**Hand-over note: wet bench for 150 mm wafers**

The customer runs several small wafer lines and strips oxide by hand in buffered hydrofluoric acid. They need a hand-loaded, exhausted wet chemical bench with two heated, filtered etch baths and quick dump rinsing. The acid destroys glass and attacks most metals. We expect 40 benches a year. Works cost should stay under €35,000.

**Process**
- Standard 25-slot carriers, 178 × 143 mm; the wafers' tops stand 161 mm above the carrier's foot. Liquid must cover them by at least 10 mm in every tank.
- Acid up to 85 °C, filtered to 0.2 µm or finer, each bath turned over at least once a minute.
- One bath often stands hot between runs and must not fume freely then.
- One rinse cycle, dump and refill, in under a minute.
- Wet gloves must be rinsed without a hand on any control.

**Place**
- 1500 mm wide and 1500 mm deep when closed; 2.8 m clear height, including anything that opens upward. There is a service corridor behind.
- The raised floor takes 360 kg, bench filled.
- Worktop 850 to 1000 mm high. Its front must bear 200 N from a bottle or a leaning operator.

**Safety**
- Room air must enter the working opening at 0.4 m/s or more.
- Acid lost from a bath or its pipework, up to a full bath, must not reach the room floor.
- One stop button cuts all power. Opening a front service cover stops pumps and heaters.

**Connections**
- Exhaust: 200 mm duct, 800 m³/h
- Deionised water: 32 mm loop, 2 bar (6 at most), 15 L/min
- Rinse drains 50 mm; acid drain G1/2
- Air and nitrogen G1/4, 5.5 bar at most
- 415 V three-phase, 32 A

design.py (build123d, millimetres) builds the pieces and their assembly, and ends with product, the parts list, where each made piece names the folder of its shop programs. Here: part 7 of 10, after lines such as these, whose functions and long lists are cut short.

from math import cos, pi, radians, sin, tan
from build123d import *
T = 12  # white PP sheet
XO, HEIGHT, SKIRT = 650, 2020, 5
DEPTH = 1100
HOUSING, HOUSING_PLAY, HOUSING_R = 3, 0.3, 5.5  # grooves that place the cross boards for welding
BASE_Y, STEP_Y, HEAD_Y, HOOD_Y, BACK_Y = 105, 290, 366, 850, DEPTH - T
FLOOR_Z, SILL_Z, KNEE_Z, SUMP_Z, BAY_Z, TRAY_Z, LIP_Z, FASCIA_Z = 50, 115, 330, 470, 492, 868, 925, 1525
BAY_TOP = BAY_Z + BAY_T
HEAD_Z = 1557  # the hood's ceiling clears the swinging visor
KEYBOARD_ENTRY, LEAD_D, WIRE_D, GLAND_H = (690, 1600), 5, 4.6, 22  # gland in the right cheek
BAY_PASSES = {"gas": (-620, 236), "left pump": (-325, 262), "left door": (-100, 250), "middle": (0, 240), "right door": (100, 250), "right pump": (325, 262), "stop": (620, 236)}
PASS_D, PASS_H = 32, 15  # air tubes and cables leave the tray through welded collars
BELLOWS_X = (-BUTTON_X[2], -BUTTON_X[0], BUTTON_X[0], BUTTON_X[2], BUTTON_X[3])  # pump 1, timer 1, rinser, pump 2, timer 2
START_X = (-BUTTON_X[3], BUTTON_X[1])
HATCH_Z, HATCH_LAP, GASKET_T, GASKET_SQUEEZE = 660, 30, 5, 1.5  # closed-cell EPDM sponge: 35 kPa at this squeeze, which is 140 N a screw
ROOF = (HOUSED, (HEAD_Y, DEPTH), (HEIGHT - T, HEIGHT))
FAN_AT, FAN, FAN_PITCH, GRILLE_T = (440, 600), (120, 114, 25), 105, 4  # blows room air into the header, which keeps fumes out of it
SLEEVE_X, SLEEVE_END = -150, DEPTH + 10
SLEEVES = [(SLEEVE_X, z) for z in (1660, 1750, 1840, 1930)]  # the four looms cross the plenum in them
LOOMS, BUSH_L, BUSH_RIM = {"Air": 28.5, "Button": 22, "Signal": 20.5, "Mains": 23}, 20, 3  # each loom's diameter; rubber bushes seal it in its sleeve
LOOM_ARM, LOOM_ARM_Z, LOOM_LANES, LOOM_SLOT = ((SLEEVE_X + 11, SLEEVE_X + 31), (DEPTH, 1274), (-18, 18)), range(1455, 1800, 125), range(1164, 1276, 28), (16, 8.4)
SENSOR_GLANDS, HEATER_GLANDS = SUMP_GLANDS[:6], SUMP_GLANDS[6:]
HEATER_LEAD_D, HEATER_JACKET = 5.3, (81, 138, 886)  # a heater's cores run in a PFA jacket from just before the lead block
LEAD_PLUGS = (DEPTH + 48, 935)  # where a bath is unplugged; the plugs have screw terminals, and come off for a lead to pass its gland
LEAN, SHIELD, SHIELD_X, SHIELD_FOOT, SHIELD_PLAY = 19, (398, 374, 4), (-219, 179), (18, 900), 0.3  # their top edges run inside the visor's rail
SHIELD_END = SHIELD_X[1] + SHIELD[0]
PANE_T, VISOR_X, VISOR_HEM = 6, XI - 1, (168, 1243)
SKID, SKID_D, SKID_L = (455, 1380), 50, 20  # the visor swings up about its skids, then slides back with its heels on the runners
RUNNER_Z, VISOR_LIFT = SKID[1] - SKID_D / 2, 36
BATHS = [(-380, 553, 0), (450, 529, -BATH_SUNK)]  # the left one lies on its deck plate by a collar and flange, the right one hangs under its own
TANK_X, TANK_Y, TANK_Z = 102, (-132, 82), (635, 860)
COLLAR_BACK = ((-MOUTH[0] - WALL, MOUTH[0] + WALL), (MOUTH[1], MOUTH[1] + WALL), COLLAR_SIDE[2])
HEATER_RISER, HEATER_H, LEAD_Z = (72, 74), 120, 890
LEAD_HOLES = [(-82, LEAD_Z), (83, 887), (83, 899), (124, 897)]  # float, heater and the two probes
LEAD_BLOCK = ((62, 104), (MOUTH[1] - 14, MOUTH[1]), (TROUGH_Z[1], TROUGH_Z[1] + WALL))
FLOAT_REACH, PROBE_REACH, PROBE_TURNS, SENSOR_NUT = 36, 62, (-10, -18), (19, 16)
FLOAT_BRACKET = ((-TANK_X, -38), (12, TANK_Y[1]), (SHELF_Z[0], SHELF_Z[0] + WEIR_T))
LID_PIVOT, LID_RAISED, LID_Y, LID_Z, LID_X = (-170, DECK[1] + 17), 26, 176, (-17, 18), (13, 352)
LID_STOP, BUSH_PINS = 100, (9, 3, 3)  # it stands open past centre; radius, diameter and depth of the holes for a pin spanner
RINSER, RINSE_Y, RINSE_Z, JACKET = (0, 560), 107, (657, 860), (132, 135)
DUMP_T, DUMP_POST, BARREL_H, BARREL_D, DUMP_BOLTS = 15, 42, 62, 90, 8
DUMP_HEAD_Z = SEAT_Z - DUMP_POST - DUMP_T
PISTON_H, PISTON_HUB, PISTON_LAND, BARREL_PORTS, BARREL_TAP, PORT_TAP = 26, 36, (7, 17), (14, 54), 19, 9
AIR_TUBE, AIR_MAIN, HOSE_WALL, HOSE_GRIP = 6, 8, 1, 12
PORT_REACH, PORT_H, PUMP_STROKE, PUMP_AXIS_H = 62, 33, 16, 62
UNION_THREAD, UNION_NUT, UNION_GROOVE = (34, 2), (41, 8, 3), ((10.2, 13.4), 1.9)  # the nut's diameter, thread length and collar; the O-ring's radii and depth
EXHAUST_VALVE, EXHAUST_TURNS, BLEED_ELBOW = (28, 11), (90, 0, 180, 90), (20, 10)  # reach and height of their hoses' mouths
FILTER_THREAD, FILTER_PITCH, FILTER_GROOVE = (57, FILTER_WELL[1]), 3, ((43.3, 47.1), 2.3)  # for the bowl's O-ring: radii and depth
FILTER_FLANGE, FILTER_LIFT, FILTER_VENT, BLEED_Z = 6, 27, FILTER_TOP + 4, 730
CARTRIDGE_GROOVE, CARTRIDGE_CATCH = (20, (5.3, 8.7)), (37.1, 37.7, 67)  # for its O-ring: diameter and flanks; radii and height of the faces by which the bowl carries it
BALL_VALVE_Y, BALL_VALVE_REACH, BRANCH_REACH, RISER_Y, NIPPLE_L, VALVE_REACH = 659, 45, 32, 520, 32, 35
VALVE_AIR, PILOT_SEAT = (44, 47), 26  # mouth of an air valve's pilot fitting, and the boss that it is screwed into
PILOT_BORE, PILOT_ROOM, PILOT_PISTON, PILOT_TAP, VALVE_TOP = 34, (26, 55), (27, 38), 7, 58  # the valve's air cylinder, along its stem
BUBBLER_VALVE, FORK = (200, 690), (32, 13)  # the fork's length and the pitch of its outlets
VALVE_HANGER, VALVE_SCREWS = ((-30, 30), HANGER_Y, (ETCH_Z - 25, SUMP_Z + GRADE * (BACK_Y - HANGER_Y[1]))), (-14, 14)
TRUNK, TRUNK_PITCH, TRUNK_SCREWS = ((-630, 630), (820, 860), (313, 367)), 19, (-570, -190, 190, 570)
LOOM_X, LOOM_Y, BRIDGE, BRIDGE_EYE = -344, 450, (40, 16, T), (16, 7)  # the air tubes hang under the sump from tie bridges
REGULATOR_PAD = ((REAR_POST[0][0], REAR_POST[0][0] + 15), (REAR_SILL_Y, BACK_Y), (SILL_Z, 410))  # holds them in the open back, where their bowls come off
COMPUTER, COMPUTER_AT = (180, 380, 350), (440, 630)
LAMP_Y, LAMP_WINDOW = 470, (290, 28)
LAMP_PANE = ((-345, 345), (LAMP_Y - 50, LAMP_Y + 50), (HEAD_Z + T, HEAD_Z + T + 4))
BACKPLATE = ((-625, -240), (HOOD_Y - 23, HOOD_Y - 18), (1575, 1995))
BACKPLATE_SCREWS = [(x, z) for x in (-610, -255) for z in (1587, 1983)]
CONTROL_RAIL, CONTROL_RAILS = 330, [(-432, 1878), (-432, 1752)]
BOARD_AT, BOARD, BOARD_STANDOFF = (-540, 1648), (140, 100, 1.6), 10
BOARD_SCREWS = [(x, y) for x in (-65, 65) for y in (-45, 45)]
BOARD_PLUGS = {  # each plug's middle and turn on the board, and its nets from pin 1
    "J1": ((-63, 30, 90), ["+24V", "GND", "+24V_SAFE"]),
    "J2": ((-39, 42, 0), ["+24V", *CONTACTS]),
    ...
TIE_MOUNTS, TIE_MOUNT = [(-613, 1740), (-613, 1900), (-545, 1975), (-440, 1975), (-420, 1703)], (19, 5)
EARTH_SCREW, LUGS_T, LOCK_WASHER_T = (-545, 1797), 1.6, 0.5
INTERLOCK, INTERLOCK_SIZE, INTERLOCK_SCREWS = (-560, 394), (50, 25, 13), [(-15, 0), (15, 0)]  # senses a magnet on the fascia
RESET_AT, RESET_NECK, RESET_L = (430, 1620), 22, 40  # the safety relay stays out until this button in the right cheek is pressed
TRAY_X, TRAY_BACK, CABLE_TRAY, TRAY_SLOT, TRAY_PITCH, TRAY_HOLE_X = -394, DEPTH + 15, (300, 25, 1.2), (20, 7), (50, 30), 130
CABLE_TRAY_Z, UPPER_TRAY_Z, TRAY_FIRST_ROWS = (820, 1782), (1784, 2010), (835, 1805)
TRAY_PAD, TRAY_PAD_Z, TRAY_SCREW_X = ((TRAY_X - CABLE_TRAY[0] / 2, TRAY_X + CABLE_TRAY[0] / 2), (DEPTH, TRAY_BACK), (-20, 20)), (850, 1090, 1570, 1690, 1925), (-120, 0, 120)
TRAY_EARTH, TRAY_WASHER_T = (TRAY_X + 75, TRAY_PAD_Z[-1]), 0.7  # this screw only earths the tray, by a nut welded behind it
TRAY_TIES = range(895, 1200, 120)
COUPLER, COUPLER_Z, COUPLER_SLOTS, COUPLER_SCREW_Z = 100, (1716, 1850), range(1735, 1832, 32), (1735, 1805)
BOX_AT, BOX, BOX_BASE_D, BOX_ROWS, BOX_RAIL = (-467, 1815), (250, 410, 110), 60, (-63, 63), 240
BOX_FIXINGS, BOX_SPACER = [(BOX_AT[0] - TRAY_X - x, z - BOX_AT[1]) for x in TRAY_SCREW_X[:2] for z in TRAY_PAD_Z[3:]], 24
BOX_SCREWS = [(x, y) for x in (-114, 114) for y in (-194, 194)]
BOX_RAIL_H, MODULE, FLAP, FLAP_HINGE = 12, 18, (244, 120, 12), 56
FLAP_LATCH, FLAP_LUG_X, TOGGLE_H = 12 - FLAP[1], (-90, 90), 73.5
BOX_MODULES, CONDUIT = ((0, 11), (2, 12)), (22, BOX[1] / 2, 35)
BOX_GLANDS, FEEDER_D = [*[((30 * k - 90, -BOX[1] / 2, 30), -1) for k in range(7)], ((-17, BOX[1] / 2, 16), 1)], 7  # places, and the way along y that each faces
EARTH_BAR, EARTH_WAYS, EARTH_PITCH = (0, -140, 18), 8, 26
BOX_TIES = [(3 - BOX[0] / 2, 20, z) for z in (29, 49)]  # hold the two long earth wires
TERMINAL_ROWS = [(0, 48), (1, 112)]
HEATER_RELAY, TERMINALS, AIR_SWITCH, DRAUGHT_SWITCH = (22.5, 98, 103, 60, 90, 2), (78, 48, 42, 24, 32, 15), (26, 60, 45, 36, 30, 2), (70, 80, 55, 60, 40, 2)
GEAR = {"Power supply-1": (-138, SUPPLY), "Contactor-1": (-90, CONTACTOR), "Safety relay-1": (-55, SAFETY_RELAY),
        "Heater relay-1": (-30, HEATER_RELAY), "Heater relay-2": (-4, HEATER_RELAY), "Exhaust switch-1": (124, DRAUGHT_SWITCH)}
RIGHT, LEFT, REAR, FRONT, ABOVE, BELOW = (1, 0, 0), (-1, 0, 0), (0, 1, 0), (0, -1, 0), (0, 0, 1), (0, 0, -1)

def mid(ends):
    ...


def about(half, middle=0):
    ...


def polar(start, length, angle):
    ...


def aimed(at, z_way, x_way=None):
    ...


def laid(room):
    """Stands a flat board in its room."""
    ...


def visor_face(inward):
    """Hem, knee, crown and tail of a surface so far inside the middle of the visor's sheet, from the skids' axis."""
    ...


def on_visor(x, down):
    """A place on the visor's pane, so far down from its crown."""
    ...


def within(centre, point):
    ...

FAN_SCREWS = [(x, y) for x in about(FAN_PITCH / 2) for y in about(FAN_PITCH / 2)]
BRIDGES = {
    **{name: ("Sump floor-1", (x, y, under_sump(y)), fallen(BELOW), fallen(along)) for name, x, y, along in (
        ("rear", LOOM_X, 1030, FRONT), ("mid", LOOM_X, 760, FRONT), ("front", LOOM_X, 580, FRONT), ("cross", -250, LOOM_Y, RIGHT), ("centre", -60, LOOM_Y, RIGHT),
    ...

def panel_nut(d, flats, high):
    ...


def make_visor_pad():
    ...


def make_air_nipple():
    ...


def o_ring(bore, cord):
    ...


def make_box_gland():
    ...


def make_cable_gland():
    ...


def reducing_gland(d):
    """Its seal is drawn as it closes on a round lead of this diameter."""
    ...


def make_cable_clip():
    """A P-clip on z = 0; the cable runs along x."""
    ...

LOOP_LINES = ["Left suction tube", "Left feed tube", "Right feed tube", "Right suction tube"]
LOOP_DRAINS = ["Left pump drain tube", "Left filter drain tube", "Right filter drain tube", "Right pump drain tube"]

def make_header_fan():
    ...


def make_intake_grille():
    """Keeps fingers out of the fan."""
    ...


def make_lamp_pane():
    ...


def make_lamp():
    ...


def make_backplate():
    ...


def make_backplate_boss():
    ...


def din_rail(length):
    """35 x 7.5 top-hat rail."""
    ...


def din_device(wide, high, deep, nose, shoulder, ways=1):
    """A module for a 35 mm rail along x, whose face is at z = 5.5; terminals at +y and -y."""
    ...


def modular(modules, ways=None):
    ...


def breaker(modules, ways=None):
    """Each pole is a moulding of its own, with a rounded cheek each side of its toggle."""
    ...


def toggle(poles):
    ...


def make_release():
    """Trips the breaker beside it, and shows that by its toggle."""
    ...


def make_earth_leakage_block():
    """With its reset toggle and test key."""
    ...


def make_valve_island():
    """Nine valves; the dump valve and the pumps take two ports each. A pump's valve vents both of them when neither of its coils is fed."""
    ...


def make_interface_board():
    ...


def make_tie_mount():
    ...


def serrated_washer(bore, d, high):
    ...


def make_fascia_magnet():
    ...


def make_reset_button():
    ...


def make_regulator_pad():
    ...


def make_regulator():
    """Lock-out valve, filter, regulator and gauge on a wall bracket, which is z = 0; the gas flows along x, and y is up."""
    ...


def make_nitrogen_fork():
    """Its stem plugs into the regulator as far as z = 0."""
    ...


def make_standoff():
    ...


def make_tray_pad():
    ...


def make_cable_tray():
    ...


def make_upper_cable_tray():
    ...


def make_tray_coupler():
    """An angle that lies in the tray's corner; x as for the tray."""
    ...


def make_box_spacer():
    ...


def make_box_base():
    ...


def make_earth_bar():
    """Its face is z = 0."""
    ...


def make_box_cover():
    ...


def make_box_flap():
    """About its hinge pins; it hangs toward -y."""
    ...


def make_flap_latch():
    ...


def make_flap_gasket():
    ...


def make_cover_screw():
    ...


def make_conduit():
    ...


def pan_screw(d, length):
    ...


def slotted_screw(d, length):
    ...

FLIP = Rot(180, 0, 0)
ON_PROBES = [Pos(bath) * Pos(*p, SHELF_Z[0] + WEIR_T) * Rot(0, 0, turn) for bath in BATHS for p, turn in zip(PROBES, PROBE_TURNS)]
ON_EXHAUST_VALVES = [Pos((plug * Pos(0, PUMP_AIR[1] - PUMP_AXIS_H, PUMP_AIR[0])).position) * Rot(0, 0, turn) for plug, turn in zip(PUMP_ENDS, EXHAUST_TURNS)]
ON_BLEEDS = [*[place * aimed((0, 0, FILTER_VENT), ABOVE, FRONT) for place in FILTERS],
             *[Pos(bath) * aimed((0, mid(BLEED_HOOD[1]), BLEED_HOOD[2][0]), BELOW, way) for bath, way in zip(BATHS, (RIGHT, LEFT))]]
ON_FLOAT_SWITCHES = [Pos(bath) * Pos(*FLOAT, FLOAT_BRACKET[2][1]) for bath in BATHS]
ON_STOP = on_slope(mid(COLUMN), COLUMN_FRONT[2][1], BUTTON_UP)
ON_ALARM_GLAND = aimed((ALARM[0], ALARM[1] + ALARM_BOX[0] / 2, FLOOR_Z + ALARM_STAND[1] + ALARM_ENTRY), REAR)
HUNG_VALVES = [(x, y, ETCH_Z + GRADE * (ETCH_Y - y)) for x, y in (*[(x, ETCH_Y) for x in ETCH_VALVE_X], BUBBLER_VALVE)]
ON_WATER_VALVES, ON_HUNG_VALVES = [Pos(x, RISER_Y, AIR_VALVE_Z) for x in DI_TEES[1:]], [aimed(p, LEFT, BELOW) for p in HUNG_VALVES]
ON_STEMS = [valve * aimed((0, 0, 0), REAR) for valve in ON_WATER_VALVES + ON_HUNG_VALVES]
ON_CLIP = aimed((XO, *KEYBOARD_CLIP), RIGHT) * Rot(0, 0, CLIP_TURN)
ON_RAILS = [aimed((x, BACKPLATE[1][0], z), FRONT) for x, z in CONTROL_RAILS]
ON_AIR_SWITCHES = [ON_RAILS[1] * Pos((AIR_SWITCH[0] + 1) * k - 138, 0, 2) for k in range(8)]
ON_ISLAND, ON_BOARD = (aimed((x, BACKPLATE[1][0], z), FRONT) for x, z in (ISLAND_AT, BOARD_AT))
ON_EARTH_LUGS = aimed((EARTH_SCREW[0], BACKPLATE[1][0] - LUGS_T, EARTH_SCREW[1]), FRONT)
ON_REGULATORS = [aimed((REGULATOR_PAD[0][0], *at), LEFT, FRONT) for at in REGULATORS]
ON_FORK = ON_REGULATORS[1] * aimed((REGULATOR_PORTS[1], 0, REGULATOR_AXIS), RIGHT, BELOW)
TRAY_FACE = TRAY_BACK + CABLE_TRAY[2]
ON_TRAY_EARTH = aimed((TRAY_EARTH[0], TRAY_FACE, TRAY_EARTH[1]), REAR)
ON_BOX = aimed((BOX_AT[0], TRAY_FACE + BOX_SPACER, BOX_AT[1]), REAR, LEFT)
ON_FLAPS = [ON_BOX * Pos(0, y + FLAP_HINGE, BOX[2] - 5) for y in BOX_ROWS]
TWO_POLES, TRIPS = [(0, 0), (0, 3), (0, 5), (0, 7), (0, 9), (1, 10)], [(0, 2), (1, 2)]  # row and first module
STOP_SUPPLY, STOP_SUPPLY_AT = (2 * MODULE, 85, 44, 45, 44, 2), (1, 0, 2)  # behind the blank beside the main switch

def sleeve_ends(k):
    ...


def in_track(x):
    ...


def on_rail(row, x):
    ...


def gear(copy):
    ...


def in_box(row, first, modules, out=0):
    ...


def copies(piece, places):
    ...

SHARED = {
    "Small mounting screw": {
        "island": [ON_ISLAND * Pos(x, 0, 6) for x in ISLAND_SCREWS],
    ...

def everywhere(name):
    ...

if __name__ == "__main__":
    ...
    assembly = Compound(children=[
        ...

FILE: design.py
        Pos(*FAN_AT, ROOF[2][0] - FAN[2]) * make_header_fan(),  # Header fan-1
        Pos(*FAN_AT, HEIGHT) * make_intake_grille(),  # Intake grille-1
        *copies(pan_screw(4, 45), [Pos(*within(FAN_AT, p), HEIGHT + GRILLE_T) for p in FAN_SCREWS]),  # Grille screw
        *copies(panel_nut(4, 7, 3.2), [Pos(*within(FAN_AT, p), ROOF[2][0] - FAN[2] - LOCK_WASHER_T) * FLIP for p in FAN_SCREWS]),  # Grille nut
        laid(LAMP_PANE) * make_lamp_pane(),  # Lamp pane-1
        Pos(0, LAMP_Y, LAMP_PANE[2][1]) * make_lamp(),  # Lamp-1
        laid(BACKPLATE) * make_backplate(),  # Backplate-1
        *copies(make_backplate_boss(), [aimed((x, HOOD_Y, z), FRONT) for x, z in BACKPLATE_SCREWS]),  # Backplate boss
        *copies(din_rail(CONTROL_RAIL), ON_RAILS),  # Control rail
        gear("Power supply-1"),  # Power supply-1
        gear("Contactor-1"),  # Contactor-1
        gear("Safety relay-1"),  # Safety relay-1
        *copies(din_device(*HEATER_RELAY), [on_rail(0, x) for x, device in GEAR.values() if device == HEATER_RELAY]),  # Heater relay
        *copies(din_device(*TERMINALS), [on_rail(*p) for p in TERMINAL_ROWS]),  # Terminal row
        gear("Exhaust switch-1"),  # Exhaust switch-1
        *copies(din_device(*AIR_SWITCH), ON_AIR_SWITCHES),  # Air switch
        ON_ISLAND * make_valve_island(),  # Valve island-1
        *copies(make_standoff(), [ON_BOARD * Pos(*p) for p in BOARD_SCREWS]),  # Standoff

        ON_BOARD * Pos(0, 0, BOARD_STANDOFF) * make_interface_board(),  # Interface board-1
        *copies(pan_screw(3, 6), [ON_BOARD * Pos(*p, BOARD_STANDOFF + BOARD[2]) for p in BOARD_SCREWS]),  # Board screw
        ON_EARTH_LUGS * Pos(0, 0, LOCK_WASHER_T) * pan_screw(4, 8),  # Earth screw-1
        aimed((INTERLOCK[0], HEAD_Y, HEAD_Z + T), REAR, LEFT) * make_fascia_magnet(),  # Fascia magnet-1
        aimed((XO, *RESET_AT), RIGHT) * make_reset_button(),  # Reset button-1
        laid(REGULATOR_PAD) * make_regulator_pad(),  # Regulator pad-1
        *copies(make_regulator(), ON_REGULATORS),  # Regulator
        ON_FORK * make_nitrogen_fork(),  # Nitrogen fork-1
        *copies(make_cable_gland(), [aimed((XO, *KEYBOARD_ENTRY), RIGHT), *[aimed((x, DEPTH, z), REAR) for x, z in (*SENSOR_GLANDS, *HEATER_GLANDS)]]),  # Cable gland
        ON_CLIP * make_cable_clip(),  # Cable clip-1

        *copies(make_tray_pad(), [Pos(0, 0, z) * laid(TRAY_PAD) for z in TRAY_PAD_Z]),  # Tray pad
        aimed((TRAY_X, TRAY_BACK, CABLE_TRAY_Z[0]), REAR, LEFT) * make_cable_tray(),  # Cable tray-1
        aimed((TRAY_X, TRAY_BACK, UPPER_TRAY_Z[0]), REAR, LEFT) * make_upper_cable_tray(),  # Upper cable tray-1
        *copies(make_tray_coupler(), [aimed((TRAY_X, TRAY_FACE, z), REAR, way) for z, way in zip(COUPLER_Z, (LEFT, RIGHT))]),  # Tray coupler
        ON_TRAY_EARTH * serrated_washer(6.4, 11, TRAY_WASHER_T),  # Tray earth washer-1
        ON_TRAY_EARTH * Pos(0, 0, TRAY_WASHER_T) * slotted_screw(6, 10),  # Tray earth screw-1
        *copies(make_box_spacer(), [ON_BOX * Pos(*p, -BOX_SPACER) for p in BOX_FIXINGS]),  # Box spacer
        ON_BOX * make_box_base(),  # Box base-1
        *copies(pan_screw(6, 40), [ON_BOX * Pos(*p, 3) for p in BOX_FIXINGS]),  # Box screw
        *copies(din_rail(BOX_RAIL), [ON_BOX * Pos(0, y, BOX_RAIL_H) for y in BOX_ROWS]),  # Box rail
        in_box(1, 3, 4) * breaker(4),  # Main switch-1
        in_box(1, 3, 4, TOGGLE_H) * toggle(4),  # Main switch toggle-1
        in_box(1, 7, 3) * make_earth_leakage_block(),  # Earth leakage block-1
        *copies(breaker(2), [in_box(*p, 2) for p in TWO_POLES]),  # Breaker
        *copies(toggle(2), [in_box(*p, 2, TOGGLE_H) for p in TWO_POLES]),  # Breaker toggle
        in_box(*TRIPS[0], 1) * make_release(),  # Shunt trip-1
        in_box(*TRIPS[1], 1) * make_release(),  # Undervoltage release-1
        in_box(*STOP_SUPPLY_AT) * din_device(*STOP_SUPPLY),  # Stop supply-1
        ON_BOX * make_box_cover(),  # Box cover-1
        *copies(make_box_flap(), ON_FLAPS),  # Box flap
        *copies(make_flap_latch(), [flap * Pos(0, FLAP_LATCH, 8) for flap in ON_FLAPS]),  # Flap latch
        *copies(make_flap_gasket(), [ON_BOX * Pos(0, y, BOX[2] - FLAP[2]) for y in BOX_ROWS]),  # Flap gasket
        *copies(make_cover_screw(), [ON_BOX * Pos(*p, BOX[2] - 5) for p in BOX_SCREWS]),  # Cover screw
        ON_BOX * aimed(CONDUIT, REAR) * make_conduit(),  # Supply conduit-1
        *copies(make_box_gland(), [ON_BOX * aimed(at, FRONT) for at, _ in BOX_GLANDS[:-1]]),  # Box gland
        *copies(reducing_gland(LEAD_D), [ON_ALARM_GLAND, ON_BOX * aimed(BOX_GLANDS[-1][0], REAR)]),  # Wire gland
        ON_BOX * Pos(EARTH_BAR) * make_earth_bar(),  # Earth bar-1

        *copies(pan_screw(4, 12), everywhere("Small mounting screw")),  # Small mounting screw
        *copies(pan_screw(5, 16), everywhere("Mounting screw")),  # Mounting screw
        *copies(pan_screw(5, 20), everywhere("Long mounting screw")),  # Long mounting screw
        *copies(pan_screw(4, 8), everywhere("Hat rail screw")),  # Hat rail screw
        *copies(pan_screw(5, 25), everywhere("Switch screw")),  # Switch screw
        *copies(pan_screw(4, 12), everywhere("Small plastic screw")),  # Small plastic screw
        *copies(pan_screw(5, 16), everywhere("Plastic screw")),  # Plastic screw
        *copies(pan_screw(6, 20), everywhere("Large plastic screw")),  # Large plastic screw
        *copies(panel_nut(6, 10, 5.2), everywhere("Tray nut")),  # Tray nut
        *copies(serrated_washer(4.3, 8, LOCK_WASHER_T), everywhere("Lock washer")),  # Lock washer
        *copies(make_tie_mount(), everywhere("Tie mount")),  # Tie mount
        *copies(make_air_nipple(), everywhere("Air fitting")),  # Air fitting
        *copies(o_ring(CARTRIDGE_GROOVE[0], 2.5), everywhere("Loop seal")),  # Loop seal
        *copies(pan_screw(4, 16), everywhere("Float screw")),  # Float screw
        *copies(make_visor_pad(), everywhere("Visor pad")),  # Visor pad
        *copies(slotted_screw(6, 14), everywhere("Tray screw")),  # Tray screw
    ])

    def each(name, count, first=1):
        return [f"{name}-{k}" for k in range(first, first + count)]

    def used(name, use):
        uses = [what for what, places in SHARED[name].items() for _ in places]
        return each(name, uses.count(use), uses.index(use) + 1)

    def made(material, finish, *names):
        return {name: {"folder": name.lower().replace(" ", "_"), "material": material, "finish": finish} for name in names}

    def bought(what, material, finish, grams=None, **more):
        return {"bought": what, "material": material, "finish": finish, **({"grams": grams} if grams else {}), **more}

    def standard(size, *names, **more):
        return {name: {"bought": size, **(more or {"material": "stainless steel 316", "finish": "stainless steel"})} for name in names}

    def thread(d, pitch, start, end, male=False):
        on_axis = lambda p: p if isinstance(p, tuple) else (0, 0, p)
        return {"male": male, "d": d, "pitch": pitch, "from": on_axis(start), "to": on_axis(end)}

    def join(how, one, *others):
        return [[one, name, how] for name in others]

    def weld(one, *others):  # hot-air and extrusion welds with rod of the same plastic; pipes are socket fused, and stainless steel is TIG welded
        return join("weld", one, *others)

    def gripped(tube, *fittings):  # a compression nut or push-in collet grips the tube all round, and can be undone
        return join("crimp", tube, *fittings)

    def pairs(how, ones, others):
        return [[a, b, how] for a, b in zip(ones, others)]

    def put(way, travel, *names):
        return {"put": list(names), "from": list(way), "travel": travel}

    def in_turn(way, travel, *names):
        return [put(way, travel, name) for name in names]

    def housed(way, travel, name):
        """Brought in beside the left cheek, and pushed into its groove."""
        return {"put": [name], "path": [[HOUSING + 1, 0, 0], [travel * k for k in way]]}

    def group(name, first, *steps):
        return {"group": name, "steps": [{"put": first if isinstance(first, list) else [first]}, *steps]}

    def threaded(*names):
        return [{"put": [name], "in_place": "threaded"} for name in names]

    def way_of(place, local=ABOVE):
        return list((place * Pos(local)).position - place.position)

    def spot(place, *local):
        return list((place * Pos(*local)).position)

    def joint(name, kind, on, at, axis, ends=None, **more):
        return {"name": name, "type": kind, "on": on, "moves": name, "at": list(at), "axis": list(axis), **({"range": list(ends)} if ends else {}), **more}

    def stop(name, at, *between):
        return {"joint": name, "at": at, "between": list(between)}

    def end(on, at, out, by="fitting", **more):
        return {"on": on, "by": by, "at": list(at), "out": list(out), **more}

    def hold(at, along, **by):
        return {**by, "at": list(at), "along": list(along)}

    def on_tray(x, d, **heights):
        return {name: hold((x, TRAY_FACE + d / 2, z), BELOW, tie="Upper cable tray-1" if z > UPPER_TRAY_Z[0] else "Cable tray-1")
                for name, z in (heights or dict(zip(("low", "middle", "top"), TRAY_TIES))).items()}

    def on_arm(loom, n, d):
        return hold((LOOM_ARM[0][0] - d / 2, LOOM_LANES[list(LOOMS).index(loom)], LOOM_ARM_Z[n - 1]), ABOVE, tie=f"Loom arm-{n}")

    def to_header(loom):
        """A loom's holds on the arms under its sleeve, and in the sleeve's two bushes."""
        k, d = list(LOOMS).index(loom), LOOMS[loom]
        arms = {f"arm{n}": on_arm(loom, n, d) for n, z in enumerate(LOOM_ARM_Z, 1) if z + 50 < SLEEVES[k][1]}
        return {**arms, **{name: hold(spot(place, 0, 0, -BUSH_L / 2), FRONT, by=bush) for name, place, bush in zip(("outer", "inner"), sleeve_ends(k), each(f"{loom} loom bush", 2))}}

    def bridge(name):
        return f"Tie bridge-{list(BRIDGES).index(name) + 1}"

    def bridges_on(copy):
        return [bridge(name) for name, (on, *_) in BRIDGES.items() if on == copy]

    def tied(d, *names):
        """Holds on these tie bridges, for a bundle of this diameter."""
        return {name: hold(Vector(foot) + Vector(up) * (BRIDGE[1] + d / 2), along, tie=bridge(name)) for name, (_, foot, up, along) in BRIDGES.items() if name in names}

    def air_tubes(colour, source, *users, of="PU"):
        return [{"kind": f"{colour} {of} hose 6x4", "d": AIR_TUBE, "from": source, "to": user} for user in users]

    WHITE, DECK_TONE, NATURAL, AMBER, MILKY = "#eef0f1 plastic", "#e9e1d2 plastic", "#ebe4cd plastic", "#dcc994 plastic", "#e4e4e2 plastic"
    BLACK, GREY, BEIGE, RED, TINTED = "#141414 plastic", "#c8c9c6 plastic", "#e8dfca plastic", "#b3161b plastic", "clear #5d70a4"
    OFF_SLOPE, UNDER_SLOPE = way_of(ON_STOP), way_of(ON_STOP, BELOW)
    OFF_VISOR, OFF_TRACK = way_of(on_visor(0, 0)), way_of(in_track(0), REAR)
    CHEEKS, BATH_PORTS, SIDES = ["Left cheek-1", "Right cheek-1"], [each("Long bath elbow", 2), each("Tail connector", 2)], ["left", "right"]
    TAILS, TAIL_ENDS = ["Long tail-1", "Short tail-1", "Long tail-2"], [*BATH_PORTS[1], "Drain connector-2"]
    FLOOR_FITTINGS = [[*BATH_PORTS[0], "Drain connector-1"], each("Bath elbow", 3)]
    LOCK, AIR_BUTTON, START_BUTTON = "quarter-turn wing lock 19 x 22, cam 30, keyed", "air bellows push button 52 mm, M32", "flush air push button 62 mm, M32"
    STOP, PEDAL_UNIT, POINTER = "low emergency stop button 22 mm, head 40 x 17, twist release, 2 NC 240 V 3 A", "air foot bellows 100 mm", "sealed industrial pointing device, stainless, 5 V"
    HINGE, PUMP = "torque hinge 60 mm, stainless, 4 N m", "air-driven PTFE double bellows pump, 15 L/min at 4 bar, 3/4 inch union ends"
    BALL_VALVE, N2_UNIT, FLOAT_UNIT = "PP union ball valve d20 DN15, 10 bar", "PTFE nitrogen blow gun", "PVDF float switch 24 V 0.5 A"
    MONITOR_UNIT, BOX_UNIT, DUCTING = "colour monitor 14 inch 230 V 70 W", "distribution box IP65, 2 rows of 12 modules", "slotted PVC trunking 40 x 54 with lid"
    MAIN_SWITCH, BREAKER = "circuit breaker 4-pole C32 415 V", "circuit breaker 2-pole D10 415 V"
    TRIP_UNIT, ALARM_UNIT = "shunt trip 24 V for a circuit breaker", "conductive leak sensor 24 V in a box 64 x 64"
    RELEASE_UNIT, VISOR_HINGE = "undervoltage release 24 V for a circuit breaker", "one-way swivel torque hinge 36 mm, sealed, stainless, 8 N m"
    FILTER_UNIT, ACID = "PFA filter housing for a 5 inch cartridge, which locks in its bowl, with ring and vent, 3/4 inch union ends", "buffered hydrofluoric acid in water"
    LOOP_VALVE = "PFA three-way ball valve, T-port, long neck, 3/4 inch tube and union, with a 3/8 inch drain"
    AIR_VALVE = ("diaphragm valve, air to open, for 6 bar at inlet and outlet, with its spring-return cylinder; bodies d20 to 1/2 inch tube for water, 1/2 inch tube for the etch drain, "
                 "6 mm tube with restrictor, 10 L/min at 2.8 bar, for the bubbler")
    LOOP_VALVES = [f"{hand}-hand loop valve-{k}" for k in (1, 2) for hand in ("Right", "Left")]
    LOOP_COCKS = ["left suction cock", "left feed cock", "right feed cock", "right suction cock"]

    UP_THE_TRAY, ARM_STEP = ["low", TRAY_TIES.step, "middle", TRAY_TIES.step, "top"], LOOM_ARM_Z.step
    THROUGH_SLEEVE = ["outer", SLEEVE_END - HOOD_Y - BUSH_L, "inner"]
    SIGNAL_LANE, BUTTON_LANE = LOOM_X - TRAY_PITCH[0], LOOM_X - 2 * TRAY_PITCH[0]

    # Each button: its name, fixed and moving copy, nut, legend plate and place
    BUTTONS = list(zip(("pump 1 button", "timer 1 button", "rinser button", "pump 2 button", "timer 2 button", "left start button", "right start button"),
                       each("Air button body", 5) + each("Start button body", 2), each("Air button cap", 5) + each("Start button plunger", 2), each("Button nut", 7),
                       ("Black legend plate-1", "Yellow legend plate-1", "Blue legend plate-1", "Black legend plate-2", "Yellow legend plate-2", "Red legend plate-1", "Red legend plate-2"),
                       BELLOWS_X + START_X))
    COLLAR_FITTING, ROOM_FITTING = used("Air fitting", "draught")
    BUTTON_LEDGES, SHOES = ["Left button ledge-1", "Right button ledge-1"], each("Visor shoe", 2)

    def of_side(k):
        """Names the copies of the left (0) or right (1) one of two like modules."""
        return (lambda name: f"{name}-{k + 1}"), (lambda name, count=2: each(name, count, count * k + 1))

    def console_joins(k):
        one, some = of_side(k)
        ledge_copy = ("Blank ledge-1", "Stop ledge-1")[k]
        return [*weld(one("Outer fin"), "Base front-1", "Bay floor-1", one("Column front"), one("Column bottom"), ledge_copy, one("Console back")),
                *weld(one("Inner fin"), "Base front-1", "Bay floor-1", "Mouse front-1", "Mouse ledge-1", "Recess back-1", one("Console back"), "Drip tray-1"),
                *weld(CHEEKS[k], one("Column front"), one("Column bottom"), ledge_copy, one("Console back"), one("Deck ledge"), one("Runner"), one("Visor rest")),
                *weld(ledge_copy, one("Column front")), *weld(one("Console back"), "Drip tray-1"), *weld(one("Keeper"), one("Console back"), "Drip tray-1"),
                *weld(one("Door"), one("Drip lip"), BUTTON_LEDGES[k], *some("Door lug")), *weld(one("Bay kerb"), "Bay floor-1", one("Inner fin"), one("Outer fin")),
                *weld(one("Baffle"), "Sump floor-1", "Step wall-1", "Back wall-1")]

    def door_steps(k):
        """The keeper is latched to the door, which places it for welding."""
        one, some = of_side(k)
        buttons = [button for button in BUTTONS if (button[5] > 0) == k]
        return [group(f"{SIDES[k]} door", one("Door"), put(ABOVE, 40, BUTTON_LEDGES[k]), put(REAR, 30, *some("Door lug"), one("Drip lip"), bridge(f"{SIDES[k]} door"), one("Door magnet")), put(REAR, 25, *used("Float screw", "door magnets")[2 * k : 2 * k + 2]),
                      put(FRONT, 40, one("Lock body"), one("Lock knob"), one("Lock barrel")), put(REAR, 25, one("Lock nut")), put(REAR, 15, one("Lock cam")), put(RIGHT, 30, one("Keeper")),
                      *[step for _, body, cap, nut, plate, _ in buttons for step in (put(OFF_SLOPE, 20, plate), put(OFF_SLOPE, 50, body, cap), put(UNDER_SLOPE, 30, nut))]),
                put(FRONT, 150, f"@{SIDES[k]} door"), *[put(way, 60, screw) for way, screw in zip((RIGHT, LEFT), some("Door pivot screw"))]]

    def bath_joins(k):
        one, some = of_side(k)
        side = SIDES[k].capitalize()
        return [*weld(one("Bath floor"), *some("Bath side"), *some("Bath weir"), one("Bath back"), *some("Bath post", 4), *FLOOR_FITTINGS[k]),
                *[seam for wall in some("Bath side") for seam in weld(wall, *some("Bath weir"), one("Bath back"))],
                *pairs("weld", some("Trough side floor"), some("Bath side")), *pairs("weld", some("Trough side floor"), some("Trough side")), *pairs("weld", some("Trough side"), each(("Collar side", "Bath hanger")[k], 2)),
                *weld(one("Trough front floor"), some("Bath weir")[0], one("Trough front"), *some("Trough side floor")),
                *weld(one("Trough front"), *some("Trough side"), one("Bleed hood")), *weld(one("Bath back"), *some("Trough side"), one("Lead block")),
                *weld(one("Float gusset"), some("Bath side")[0], some("Bath weir")[1]), *weld(some("Bath side")[1], one("Probe shelf"), one("Probe guide")),
                *join("rests", one("Heater"), one("Bath floor")), *join("snap", one("Float clip"), one("Float switch")),
                *[grip for n in (2 * k, 2 * k + 1) for grip in (*gripped(f"{LOOP_LINES[n]}-1", LOOP_VALVES[n], f"Large tube gland-{n + 1}", BATH_PORTS[k][n % 2]),
                                                                *gripped(f"{LOOP_DRAINS[n]}-1", LOOP_VALVES[n], f"Drain tube gland-{n + 1}"), *weld("Drain manifold-1", f"{LOOP_DRAINS[n]}-1"))],
                *pairs("press", some("Loop seal", 3), (one("Pump case"), one("Pump case"), one("Filter housing"))), *[grip for ends in zip(some("Quick exhaust valve"), some("Pump plug")) for grip in gripped(*ends)],
                *gripped(f"{side} drain tube-1", one("Drain connector"), one("Small tube gland"), one("Etch drain valve")),
                *gripped(one("Etch link tube"), one("Etch drain valve"), "Etch tee-1")]

    def bath_group(k, *more):
        one, some = of_side(k)
        return group(f"{SIDES[k]} bath", one("Bath floor"), put(BELOW, 30, *FLOOR_FITTINGS[k]), put(ABOVE, 40, *some("Bath post", 4)),
                     put(ABOVE, 60, *some("Bath weir")), put(LEFT, 30, some("Bath side")[0]), put(RIGHT, 30, some("Bath side")[1]), put(REAR, 30, one("Bath back")),
                     put(ABOVE, 260, one("Heater")), put(ABOVE, 220, one("Grid")), put(ABOVE, 230, *some("Plastic screw", 4)),
                     group(f"{SIDES[k]} float", one("Float bracket"), put(ABOVE, 80, one("Float switch")), put(BELOW, 40, one("Float")), put(FRONT, 15, one("Float clip"))),
                     *in_turn(ABOVE, 90, one("Probe guide"), one("Probe shelf"), one("Float gusset"), f"@{SIDES[k]} float", one("Trough front floor")), put(ABOVE, 25, *some("Float screw")),
                     put(ABOVE, 90, *some("Trough side floor")), put(ABOVE, 90, *some("Trough side")), put(FRONT, 30, one("Trough front")), put(FRONT, 20, one("Bleed hood")),
                     *in_turn(ABOVE, 30, one("Lead block"), one("Lead cap")), put(ABOVE, 30, *some("Cap screw")), put(ABOVE, 60, *some("Probe gland")), put(ABOVE, 160, *some("Temperature probe")),
                     put(BELOW, 15, f"Bleed elbow-{k + 3}"), *more)

    def in_valve(valve, piece):
        return f"Valve {piece}-{[body for _, body, _ in AIR_VALVES].index(valve) + 1}"

    def whole(valve):
        return [valve, *[in_valve(valve, piece) for piece in ("poppet", "diaphragm", "spring")]]

    def branch_steps(k):
        one, _ = of_side(k)
        return [put(FRONT, 20, one("Pipe nipple")), put(FRONT, 20, one("Ball valve body"), one("Ball valve handle"), one("Ball valve latch")),
                *in_turn(FRONT, 20, one("Branch pipe"), RISERS[k][0]), *in_turn(ABOVE, 20, *RISERS[k][1:2]), *[put(ABOVE, 20, *whole(valve)) for valve in RISERS[k][2:]]]

    def loop_steps(k):
        """Pump, filter and valves are coupled on the bench, and go into their bay as one; with its two nuts slid back, the pump comes out alone through the door."""
        one, some = of_side(k)
        outward, inward = (LEFT, RIGHT)[:: 1 - 2 * k]
        seals, (suction, feed) = some("Loop seal", 3), ([LOOP_VALVES[n], f"Loop valve handle-{n + 1}", f"Loop valve nut-{n + 1}"] for n in (3 * k, 1 + k))
        return [group(f"{SIDES[k]} loop", [one("Pump case"), one("Pump rod"), *some("Pump bellows"), *some("Pump plug"), *some("Pump check ball", 4)], put(ABOVE, 20, *some("Quick exhaust valve")),
                      group(f"{SIDES[k]} bowl", one("Filter bowl"), put(BELOW, 140, one("Filter cartridge")), put(BELOW, 15, used("Loop seal", "cartridges")[k])),
                      group(f"{SIDES[k]} filter", [one("Filter housing"), one("Filter nut")], *in_turn(ABOVE, FILTER_LIFT, one("Filter seal"), f"@{SIDES[k]} bowl"), *in_turn(ABOVE, 260, one("Filter ring"), one("Bleed elbow"))),
                      put(outward, 20, seals[0]), put(outward, 20, *suction), *in_turn(inward, 20, seals[1], f"@{SIDES[k]} filter", seals[2]), put(inward, 20, *feed)),
                put(ABOVE, 400, f"@{SIDES[k]} loop")]

    def both(name, value):
        return {f"{side} {name}": value for side in SIDES}

    def stroke(way):
        return both("pump", way * PUMP_STROKE / 2)

    def chain(*names):
        return pairs("weld", names, names[1:])

    WATER_MAIN = ["Main elbow-1", "Return end pipe-1", "Water tee-1", "Short main pipe-1", "Water tee-2", "Long main pipe-1", "Water tee-3", "Short main pipe-2", "Water tee-4", "Long main pipe-2", "Main elbow-2"]
    LID_PARTS = [*each("Lid arm", 2), *each("Lid end", 2), *each("Lid skirt", 2), "Lid top-1", "Lid handle-1", "Lid pane-1", *used("Small plastic screw", "lid pane")]
    RISERS = [["Spare corner-1"], *[[corner, f"Pipe nipple-{k + 4}", f"Water valve-{k}"] for k, corner in enumerate(("Gun tee-1", *each("Branch elbow", 2)), 1)]]
    PILOT_THREAD = thread(5, 0.8, (PILOT_SEAT, VALVE_AIR[1], 0), (PILOT_SEAT - PILOT_TAP, VALVE_AIR[1], 0))
    PORT_THREADS = [thread(*UNION_THREAD, (0, side * PORT_REACH, PORT_H), (0, side * (PORT_REACH - 11), PORT_H), True) for side in (-1, 1)]
    HUNG_THREADS = [PILOT_THREAD, *[thread(5, 0.8, (0, -20, z), (0, -10, z)) for z in VALVE_SCREWS]]
    WATER_COCKS = ["spare cock", "glove wash cock", "spray cock", "fill cock"]
    AIR_VALVES = list(zip(("wash valve", "spray valve", "fill valve", "left drain valve", "right drain valve", "bubbler valve"),
                          (*each("Water valve", 3), *each("Etch drain valve", 2), "Bubbler valve-1"), ON_STEMS))
    SHIELD_RUN, LID_OPEN, KEYBOARD_OFF, CARRIER_LIFT = -SHIELD_END - SHIELD_X[0], LID_STOP - LID_RAISED, 920, 260
    RING_OFF = 360 * FILTER_LIFT / FILTER_PITCH
    VISOR_RUN = HOOD_Y - max(spot(Pos(0, *SKID) * Rot(-VISOR_LIFT, 0, 0), 0, *visor_face(side)[-1])[1] for side in about(PANE_T / 2))

    AIR_USERS = {
        **{f"dump{k + 1}": end(f"Air fitting-{k + 1}", (RINSER[0], RINSER[1] + BARREL_D / 2 + 18, DUMP_HEAD_Z - BARREL_H + z), REAR) for k, z in enumerate(BARREL_PORTS)},
        **{f"pump{k // 2 + 1}{'ab'[k % 2]}": end(f"Quick exhaust valve-{k + 1}", spot(place, EXHAUST_VALVE[0], 0, EXHAUST_VALVE[1]), way_of(place, RIGHT)) for k, place in enumerate(ON_EXHAUST_VALVES)},
        **{name: end(used("Air fitting", "pilots")[k - 1], spot(valve, *VALVE_AIR, 0), way_of(valve, RIGHT))
           for k, (name, valve) in enumerate(zip(("wash", "spray", "fill", "etch1", "etch2", "bubbler"), ON_WATER_VALVES + ON_HUNG_VALVES), 1)},
    }

    def bath_leads(k):
        """End and way to the back wall for the float, the heater, the probe that regulates and the probe that cuts out."""
        one, some = of_side(k)
        here = lambda *point: spot(Pos(BATHS[k]), *point)
        units = [(one("Float switch"), spot(ON_FLOAT_SWITCHES[k], 0, FLOAT_REACH, LEAD_Z - FLOAT_BRACKET[2][1]), REAR), (one("Heater"), here(*HEATER_RISER, TANK_Z[0] + HEATER_H), ABOVE),
                 *[(probe, spot(place, 0, PROBE_REACH, LEAD_Z - FLOAT_BRACKET[2][1]), way_of(place, REAR)) for probe, place in zip(some("Temperature probe"), ON_PROBES[2 * k :])]]
        over_weir = [here(45, 72, 845), here(48, 95, 872)]
        return [(end(*unit, "lead", pitch=2.2), [*over_weir * (unit[2] == ABOVE), here(x, LEAD_BLOCK[1][0], z), here(x, COLLAR_BACK[1][1], z), here(x, 205, 882), here(x, 240, 850)])
                for unit, (x, z) in zip(units, LEAD_HOLES)]

    def lead_end(row, place):
        """A unit's place on a terminal row: heaters on the upper row, sensors on the lower."""
        pins, pitch = 3 - row, TERMINALS[0] / TERMINALS[5]
        at = spot(on_rail(*TERMINAL_ROWS[row]), (place + 0.5) * pins * pitch - TERMINALS[0] / 2, TERMINALS[1] / 2, 23)
        return end(f"Terminal row-{row + 1}", at, ABOVE, "ferrule", row=list(RIGHT), pitch=pitch)

    # Each bath lead: its name, its end and way, its gland and that one's place, and its free lengths in the sump, up the back wall and in the header
    SENSOR_LEADS = list(zip(("float1", "probe1", "cutout1", "float2", "probe2", "cutout2"), [bath_leads(k)[n] for k in (0, 1) for n in (0, 2, 3)], each("Cable gland", 6, 2), SENSOR_GLANDS,
                            (585, 500, 505, 830, 935, 960), (155, 140, 130, 130, 143, 162), (140, 130, 120, 110, 100, 85)))
    HEATER_LEADS = list(zip(("heater1", "heater2"), [bath_leads(k)[1] for k in (0, 1)], each("Cable gland", 2, 8), HEATER_GLANDS, (555, 825), (130, 150), (180, 165)))
    SENSOR_PLUG, HEATER_PLUG = "M8 3", "M12 power 3"

    def sensor_cable(k, start, finish):
        return cable("white 2x0.25 cable", LEAD_D, start, finish, zip(BOARD_PLUGS["J3"][1][2 * k :], ("brown", "white")), 0.02)

    def heater_cores(k):
        return [(f"HEATER-{k}_L", "PTFE black"), (f"HEATER-{k}_N", "PTFE grey"), ("PE", "PTFE green-yellow")]

    def heater_cable(k, start, finish):
        return cable("white 3x1.5 PFA-jacketed cable", HEATER_LEAD_D, start, finish, heater_cores(k), 5.2)

    def inline(kind, x, out, mates):
        return {"by": kind, "at": [x, *LEAD_PLUGS], "out": list(out), "mates": mates, "fitted_in_place": True, "keyed": "marked sleeve"}

    def lead(loom, kind, outside, name, route, gland, place, in_sump, *_):
        """A unit's own lead, through the back wall to its plug on a loom."""
        (unit, way), (x, z) = route, place
        return {"name": f"Lead {name}", "ends": {"unit": unit, "plug": inline(kind, x, BELOW, f"{loom} loom.{name}")}, "holds": {"gland": hold((x, DEPTH + 5, z), REAR, by=gland)},
                "runs": [["unit", in_sump, *way, "gland", outside, "plug"]]}

    def heater_lead(k, name, route, gland, place, in_sump, *_):
        """Its cores rise over the weir; from the lead block on they run in a round jacket, on which the gland seals."""
        harness, way = lead("Mains", HEATER_PLUG, 75, name, route, gland, place, in_sump), route[1]
        return {**harness, "ends": {**harness["ends"], "jacket": strip(spot(Pos(BATHS[k - 1]), *HEATER_JACKET), REAR)},
                "runs": [["unit", 190, *way[:2], "jacket"], ["jacket", in_sump, *way[2:], "gland", 75, "plug"]],
                "cables": [heater_cable(k, "jacket", "plug")], "wires": tails("jacket", heater_cores(k), 1.5, 5.2, "unit.1", "unit.2", "unit.3")}

    def lead_ends(kind, row, leads):
        """A loom's socket for each of these leads, and its place on the terminal row."""
        return {name + role: item for k, (name, _, _, (x, _), *_) in enumerate(leads, row) for role, item in (("", inline(kind, x, ABOVE, f"Lead {name}.plug")), ("_row", lead_end(row, k)))}

    def terminals(copy, place, device, side, *ways):
        """Ferrules in these ways of a rail module's upper (1) or lower (-1) terminals."""
        wide, high, _, _, shoulder, count = device
        at = lambda k: spot(place, wide * ((k - 0.5) / count - 0.5), side * high / 2, 0.55 * shoulder + 5.5)
        return end(copy, at(mid((min(ways), max(ways)))), way_of(place, (0, side, 0)), "ferrule", pins={str(k): at(k) for k in ways})

    def strip(at, along):
        return {"by": "strip", "at": list(at), "along": list(along)}

    def plug(ref):
        return {"board": "Interface board-1", "ref": ref}

    def dressed(*via, **more):
        return {"via": list(via), "dressed": True, **more}

    def daisy(net, wire, amps, *pins):
        return [[net, a, b, wire, amps] for a, b in zip(pins, pins[1:])]

    def cable(kind, d, start, finish, cores, amps):
        """Cores: the net and colour of each."""
        return {"kind": kind, "d": d, "from": start, "to": finish, "cores": [[net, str(k), str(k), colour, amps * (net != "PE")] for k, (net, colour) in enumerate(cores, 1)]}

    def tails(jacket, cores, section, amps, *pins):
        """The cores of a cable, from where its jacket ends."""
        return [[net, f"{jacket}.{k}", pin, f"{section} mm2 {colour}", amps * (net != "PE")] for k, ((net, colour), pin) in enumerate(zip(cores, pins), 1)]

    def mains(name):
        return [(f"{name.upper()}_L", "brown"), (f"{name.upper()}_N", "blue"), ("PE", "green-yellow")]

    def boxed(*point):
        return spot(ON_BOX, *point)

    def on_mount(k, d, along):
        x, z = TIE_MOUNTS[k - 1]
        return hold((x, BACKPLATE[1][0] - TIE_MOUNT[1] - d / 2, z), along, tie=f"Tie mount-{k}")

    def in_trunking(first, last, lane, enters=-1, leaves=1):
        """The way from one slot to another, counted from the middle; it enters and leaves at the front (-1) or the rear (1)."""
        (a, b), y, z, ahead = (k * TRUNK_PITCH for k in (first, last)), mid(TRUNK[1]), mid(TRUNK[2]) + lane, 40 if last > first else -40
        return [[a, y + 45 * enters, z], [a, y + 15 * enters, z], [a + ahead, y - 10 * enters, z], [a + 3 * ahead, y - 10 * enters, z], [mid((a, b)), y, z],
                [b - 3 * ahead, y - 10 * leaves, z], [b - ahead, y - 10 * leaves, z], [b, y + 15 * leaves, z], [b, y + 45 * leaves, z]]

    def earth_coil(centre=(-398, 2018), arch=44, r=11, turns=9):
        """The bonding wire lies in a pigtail that arches over the box."""
        points = [polar(centre, arch + r * sin(k * pi / 3), 42 + 12 * k / turns) for k in range(6 * turns + 2)]
        return [[x, 1155 - r * cos(k * pi / 3), z] for k, (x, z) in enumerate(points)]

    def breaker_end(k, side):
        return terminals(f"Breaker-{k}", in_box(*TWO_POLES[k - 1], 2), modular(2), side, 1, 2)

    def earth_way(k):
        return end("Earth bar-1", boxed((k - (EARTH_WAYS + 1) / 2) * EARTH_PITCH, *EARTH_BAR[1:]), REAR, "ferrule")

    def box_gland(k):
        (x, y, z), side = BOX_GLANDS[k - 1]
        return hold(boxed(x, y + 5 * side, z), (0, 0, side), by="Wire gland-2" if side > 0 else f"Box gland-{k}")

    def box_tie(k, d):
        x, y, z = BOX_TIES[k - 1]
        return hold(boxed(x + TIE_MOUNT[1] + d / 2, y, z), BELOW, tie=used("Tie mount", "box")[k - 1])

    def in_gland(k):
        (x, y, z), _ = BOX_GLANDS[k - 1]
        return strip(boxed(x, y + 25, z), ABOVE)

    def row_end(row, side, *ways):
        return terminals(f"Terminal row-{row + 1}", on_rail(*TERMINAL_ROWS[row]), TERMINALS, side, *ways)

    def gear_end(copy, side, *ways):
        x, device = GEAR[copy]
        return terminals(copy, on_rail(0, x), device, side, *ways)

    def fork_end(side):
        return end("Nitrogen fork-1", spot(ON_FORK, side * FORK[1] / 2, 0, FORK[0]), FRONT)

    def bubbler_end(way):
        return end("Bubbler valve-1", Vector(HUNG_VALVES[2]) + Vector(way) * VALVE_REACH, way)

    def bleed_end(k):
        return end(f"Bleed elbow-{k + 1}", spot(ON_BLEEDS[k], BLEED_ELBOW[0], 0, BLEED_ELBOW[1]), way_of(ON_BLEEDS[k], RIGHT))

    def down_collar(name, aside=0):
        x, y = BAY_PASSES[name]
        return [[x + aside, y, z] for z in (BAY_TOP + PASS_H + 10, BAY_Z - 10)]

    def behind_hatch(x):
        return [[x, DEPTH + 35, z] for z in about(140, HATCH_Z)]

    # Each 230 V feeder from the box: its breaker, gland, way of the earth bar and amps
    FEEDERS = {"heat1": (2, 3, 4, 5.2), "control": (3, 4, 5, 0.6), "light": (4, 5, 6, 0.1), "heat2": (5, 6, 7, 5.2), "pc": (6, 7, 8, 1)}
    TRIP_CORES = [("EMO_HOLD", "yellow"), ("EMO_FEED", "white"), ("+24V", "brown"), ("HEAT_TRIP", "green")]
    STOP_CORES = [("STOP1", "white"), ("STOP2", "green"), ("EMO_FEED", "brown"), ("EMO_HOLD", "yellow")]
    FASCIA_CORES, RESET_CORES = [("STOP5", "brown"), ("STOP6", "white")], [("RESET1", "brown"), ("RESET2", "white")]
    PHASES = [("L1", "brown"), ("L2", "black"), ("L3", "grey"), ("N", "blue")]
    INCOMING = [(net + "_IN", colour) for net, colour in PHASES] + [("PE", "green-yellow")]
    MAIN, LEAKAGE = ("Main switch-1", in_box(1, 3, 4), modular(4)), ("Earth leakage block-1", in_box(1, 7, 3), modular(3, 4))
    STOP_SOURCE = ("Stop supply-1", in_box(*STOP_SUPPLY_AT), STOP_SUPPLY)
    SWITCH_DROP, BREAKER_DROP, COMPUTER_SIDE = 45, 38, COMPUTER_AT[0] - COMPUTER[0] / 2

    POWER = [
        {"name": "Supply", "after": "Breaker-6",
         "ends": {"plant": {"by": "open", "at": boxed(CONDUIT[0], CONDUIT[1] + 150, CONDUIT[2]), "out": list(BELOW)}, "jacket": strip(boxed(CONDUIT[0], 185, CONDUIT[2]), BELOW),
                  "main": terminals(*MAIN, 1, 1, 2, 3, 4), "stop": terminals(*STOP_SOURCE, 1, 1, 2), "earth": earth_way(1)},
         "holds": {"tie": box_tie(1, 4.8)},
         "runs": [["plant", 176, "jacket"], dressed("jacket", 89, "main", cover="sleeve"), dressed("main", 99, boxed(-55, 140, 46), "stop"),
                  dressed("jacket", 280, boxed(5, 160, 14), boxed(-115, 140, 14), boxed(-115, 100, 29), "tie", 187, boxed(-115, -10, 38), boxed(-115, -120, 50), "earth")],
         "cables": [cable("5x6 cable", 15, "plant", "jacket", INCOMING, 12)], "wires": tails("jacket", INCOMING, 6, 12, "main.1", "main.2", "main.3", "main.4", "earth.1")
         + [["L1_IN", "main.1", "stop.1", "2.5 mm2 flex brown", 0.1], ["N_IN", "main.4", "stop.2", "2.5 mm2 flex blue", 0.1]]},
        {"name": "Main switch links", "after": "Breaker-6", "ends": {"main": terminals(*MAIN, -1, 1, 2, 3, 4), "leakage": terminals(*LEAKAGE, -1, 1, 2, 3, 4)},
         "runs": [dressed("main", 95, boxed(13, -6, 22), "leakage")],
         "wires": [[net + "_ON", f"main.{k}", f"leakage.{k}", f"6 mm2 flex {colour}", 12] for k, (net, colour) in enumerate(PHASES, 1)]},
        {"name": "Breaker links", "after": "Breaker-6", "ends": {"leakage": terminals(*LEAKAGE, 1, 1, 2, 3, 4), **{f"q{k}": breaker_end(k, 1) for k in range(1, 7)}},
         "holds": {"over": hold(boxed(75, 165, 50), LEFT), **{f"j{k}": hold(boxed((TWO_POLES[k - 1][1] - 4) * MODULE, 10, 58), RIGHT) for k in range(2, 6)}},
         "runs": [dressed("leakage", 65, "over"), dressed("over", 58, "q6"), dressed("over", 198, boxed(115, 130, 42), boxed(115, 14, 42), "j5"), dressed("j5", 2 * MODULE, "j4", 2 * MODULE, "j3", 2 * MODULE, "j2"),
                  *[dressed(f"j{k}", BREAKER_DROP, f"q{k}") for k in range(2, 6)], dressed("j2", 86, "q1")],
         "wires": [*daisy("L1", "6 mm2 flex brown", 12, "leakage.1", "q2.1", "q1.1"), *daisy("L2", "6 mm2 flex black", 5.3, "leakage.2", "q5.1", "q4.1"),
                   *daisy("L3", "6 mm2 flex grey", 1.6, "leakage.3", "q6.1", "q3.1"), *daisy("N", "6 mm2 flex blue", 12, "leakage.4", *[f"q{k}.2" for k in range(6, 0, -1)])]},
        {"name": "Mains loom", "after": "Breaker-6",
         "ends": {**{name + role: item for name, (k, gland, way, _) in FEEDERS.items() for role, item in (("_q", breaker_end(k, -1)), ("_pe", earth_way(way)), ("_box", in_gland(gland)))},
                  "heat1": strip((-400, 750, 1960), LEFT), "heat2": strip((-385, 740, 1960), LEFT), "control": strip((-470, 760, 1795), LEFT),
                  "poles1": gear_end("Contactor-1", 1, 1, 2), "poles2": gear_end("Contactor-1", 1, 3, 4), "earth1": row_end(0, -1, 3), "earth2": row_end(0, -1, 6),
                  "supply": gear_end("Power supply-1", -1, 1, 2, 3), "plate": end("Earth screw-1", (EARTH_SCREW[0], BACKPLATE[1][0], EARTH_SCREW[1]), RIGHT, "ring M4", row=list(FRONT)),
                  "light": end("Lamp-1", (-315, LAMP_Y, LAMP_PANE[2][1] + 20), LEFT, "screw", pitch=3), "pc": end("Computer-1", (COMPUTER_SIDE, 760, 1880), LEFT, "C13"),
                  **{name: terminals(copy, in_box(*at, 1), modular(1, 2), -1, 1, 2) for name, copy, at in zip(("heat_trip", "stop_trip"), ("Shunt trip-1", "Undervoltage release-1"), TRIPS)},
                  "stop_supply": terminals(*STOP_SOURCE, -1, 1, 2),
                  "trip_box": in_gland(2), "trip": strip((-330, 790, 1822), LEFT), "trip_row": row_end(0, -1, 11, 12, 14, 15), **lead_ends(HEATER_PLUG, 0, HEATER_LEADS)},
         "holds": {**{name + "_gland": box_gland(gland) for name, (_, gland, *_) in FEEDERS.items()}, "trip_gland": box_gland(2), "tray": hold((-369, TRAY_FACE + 10.5, 1485), RIGHT, tie="Cable tray-1"),
                   **tied(10, "heaters low", "heaters high"), **to_header("Mains"), "arm1": on_arm("Mains", 1, 10), **tied(FEEDER_D, "mains", "lamp"),
                   "upper": hold((-290, 735, 1962), LEFT), "lower": hold((-240, 755, 1850), (-1, 0, -1)), "fork": hold((-495, 760, 1795), LEFT), "release": hold(boxed(-113, -12, 24), BELOW)},
         "runs": [dressed("heat1_q", 72, "heat1_box"), dressed("heat1_pe", 49, "heat1_box"), ["heat1_box", 30, "heat1_gland", 160, "tray"],
                  dressed("control_q", 71, "control_box"), dressed("control_pe", 47, "control_box"), ["control_box", 30, "control_gland", 180, "tray"],
                  dressed("light_q", 72, "light_box"), dressed("light_pe", 46, "light_box"), ["light_box", 30, "light_gland", 205, "tray"],
                  dressed("heat2_q", 72, "heat2_box"), dressed("heat2_pe", 45, "heat2_box"), ["heat2_box", 30, "heat2_gland", 230, "tray"],
                  dressed("pc_q", 202, boxed(102, -20, 34), boxed(102, -120, 40), "pc_box"), dressed("pc_pe", 45, "pc_box"), ["pc_box", 30, "pc_gland", 260, "tray"],
                  dressed("heat_trip", 71, "trip_box"), dressed("stop_trip", 69, boxed(-75, 3, 25), "release"), dressed("stop_supply", 43, "release"),
                  dressed("release", 188, boxed(-113, -115, 26), "trip_box"), ["trip_box", 30, "trip_gland", 155, "tray"],
                  *[run for name, *_, up_wall, in_header in HEATER_LEADS for run in ({"via": [name, up_wall, "heaters low"], "cover": "sleeve"}, ["upper", in_header, name + "_row"])],
                  {"via": ["heaters low", 150, "heaters high", 275, "arm1", ARM_STEP, "arm2"], "cover": "sleeve"},
                  {"via": ["tray", 320, [-235, 1185, 1486], "arm2"], "cover": "ties"}, {"via": ["arm2", ARM_STEP, "arm3", 310, *THROUGH_SLEEVE], "cover": "sleeve"},
                  {"via": ["inner", 210, "upper"], "cover": "sleeve"}, ["inner", 185, "lower"],
                  ["inner", 415, [-60, 780, 1945], "mains", 160, "pc"], ["lower", 410, [-380, 650, 1620], "lamp", 140, "light"],
                  ["upper", 115, "heat1"], ["upper", 100, "heat2"], ["lower", 260, [-330, 745, 1795], "control"], ["lower", 110, "trip"], dressed("trip", 42, "trip_row"),
                  dressed("heat1", 146, "poles1"), dressed("heat2", 142, "poles2"), dressed("control", 25, "fork"), dressed("fork", 86, "supply"), dressed("fork", 79, "plate"),
                  dressed("heat1", 172, [-415, 760, 1930], [-410, 765, 1835], "earth1"), dressed("heat2", 175, [-400, 755, 1930], [-394, 765, 1835], "earth2")],
         "cables": [cable("black 3x1.5 cable", FEEDER_D, name + "_box", name, mains(name), amps) for name, (*_, amps) in FEEDERS.items()]
                   + [cable("grey 4x0.75 cable", FEEDER_D, "trip_box", "trip", TRIP_CORES, 0.4), *[heater_cable(k, f"heater{k}_row", f"heater{k}") for k in (1, 2)]],
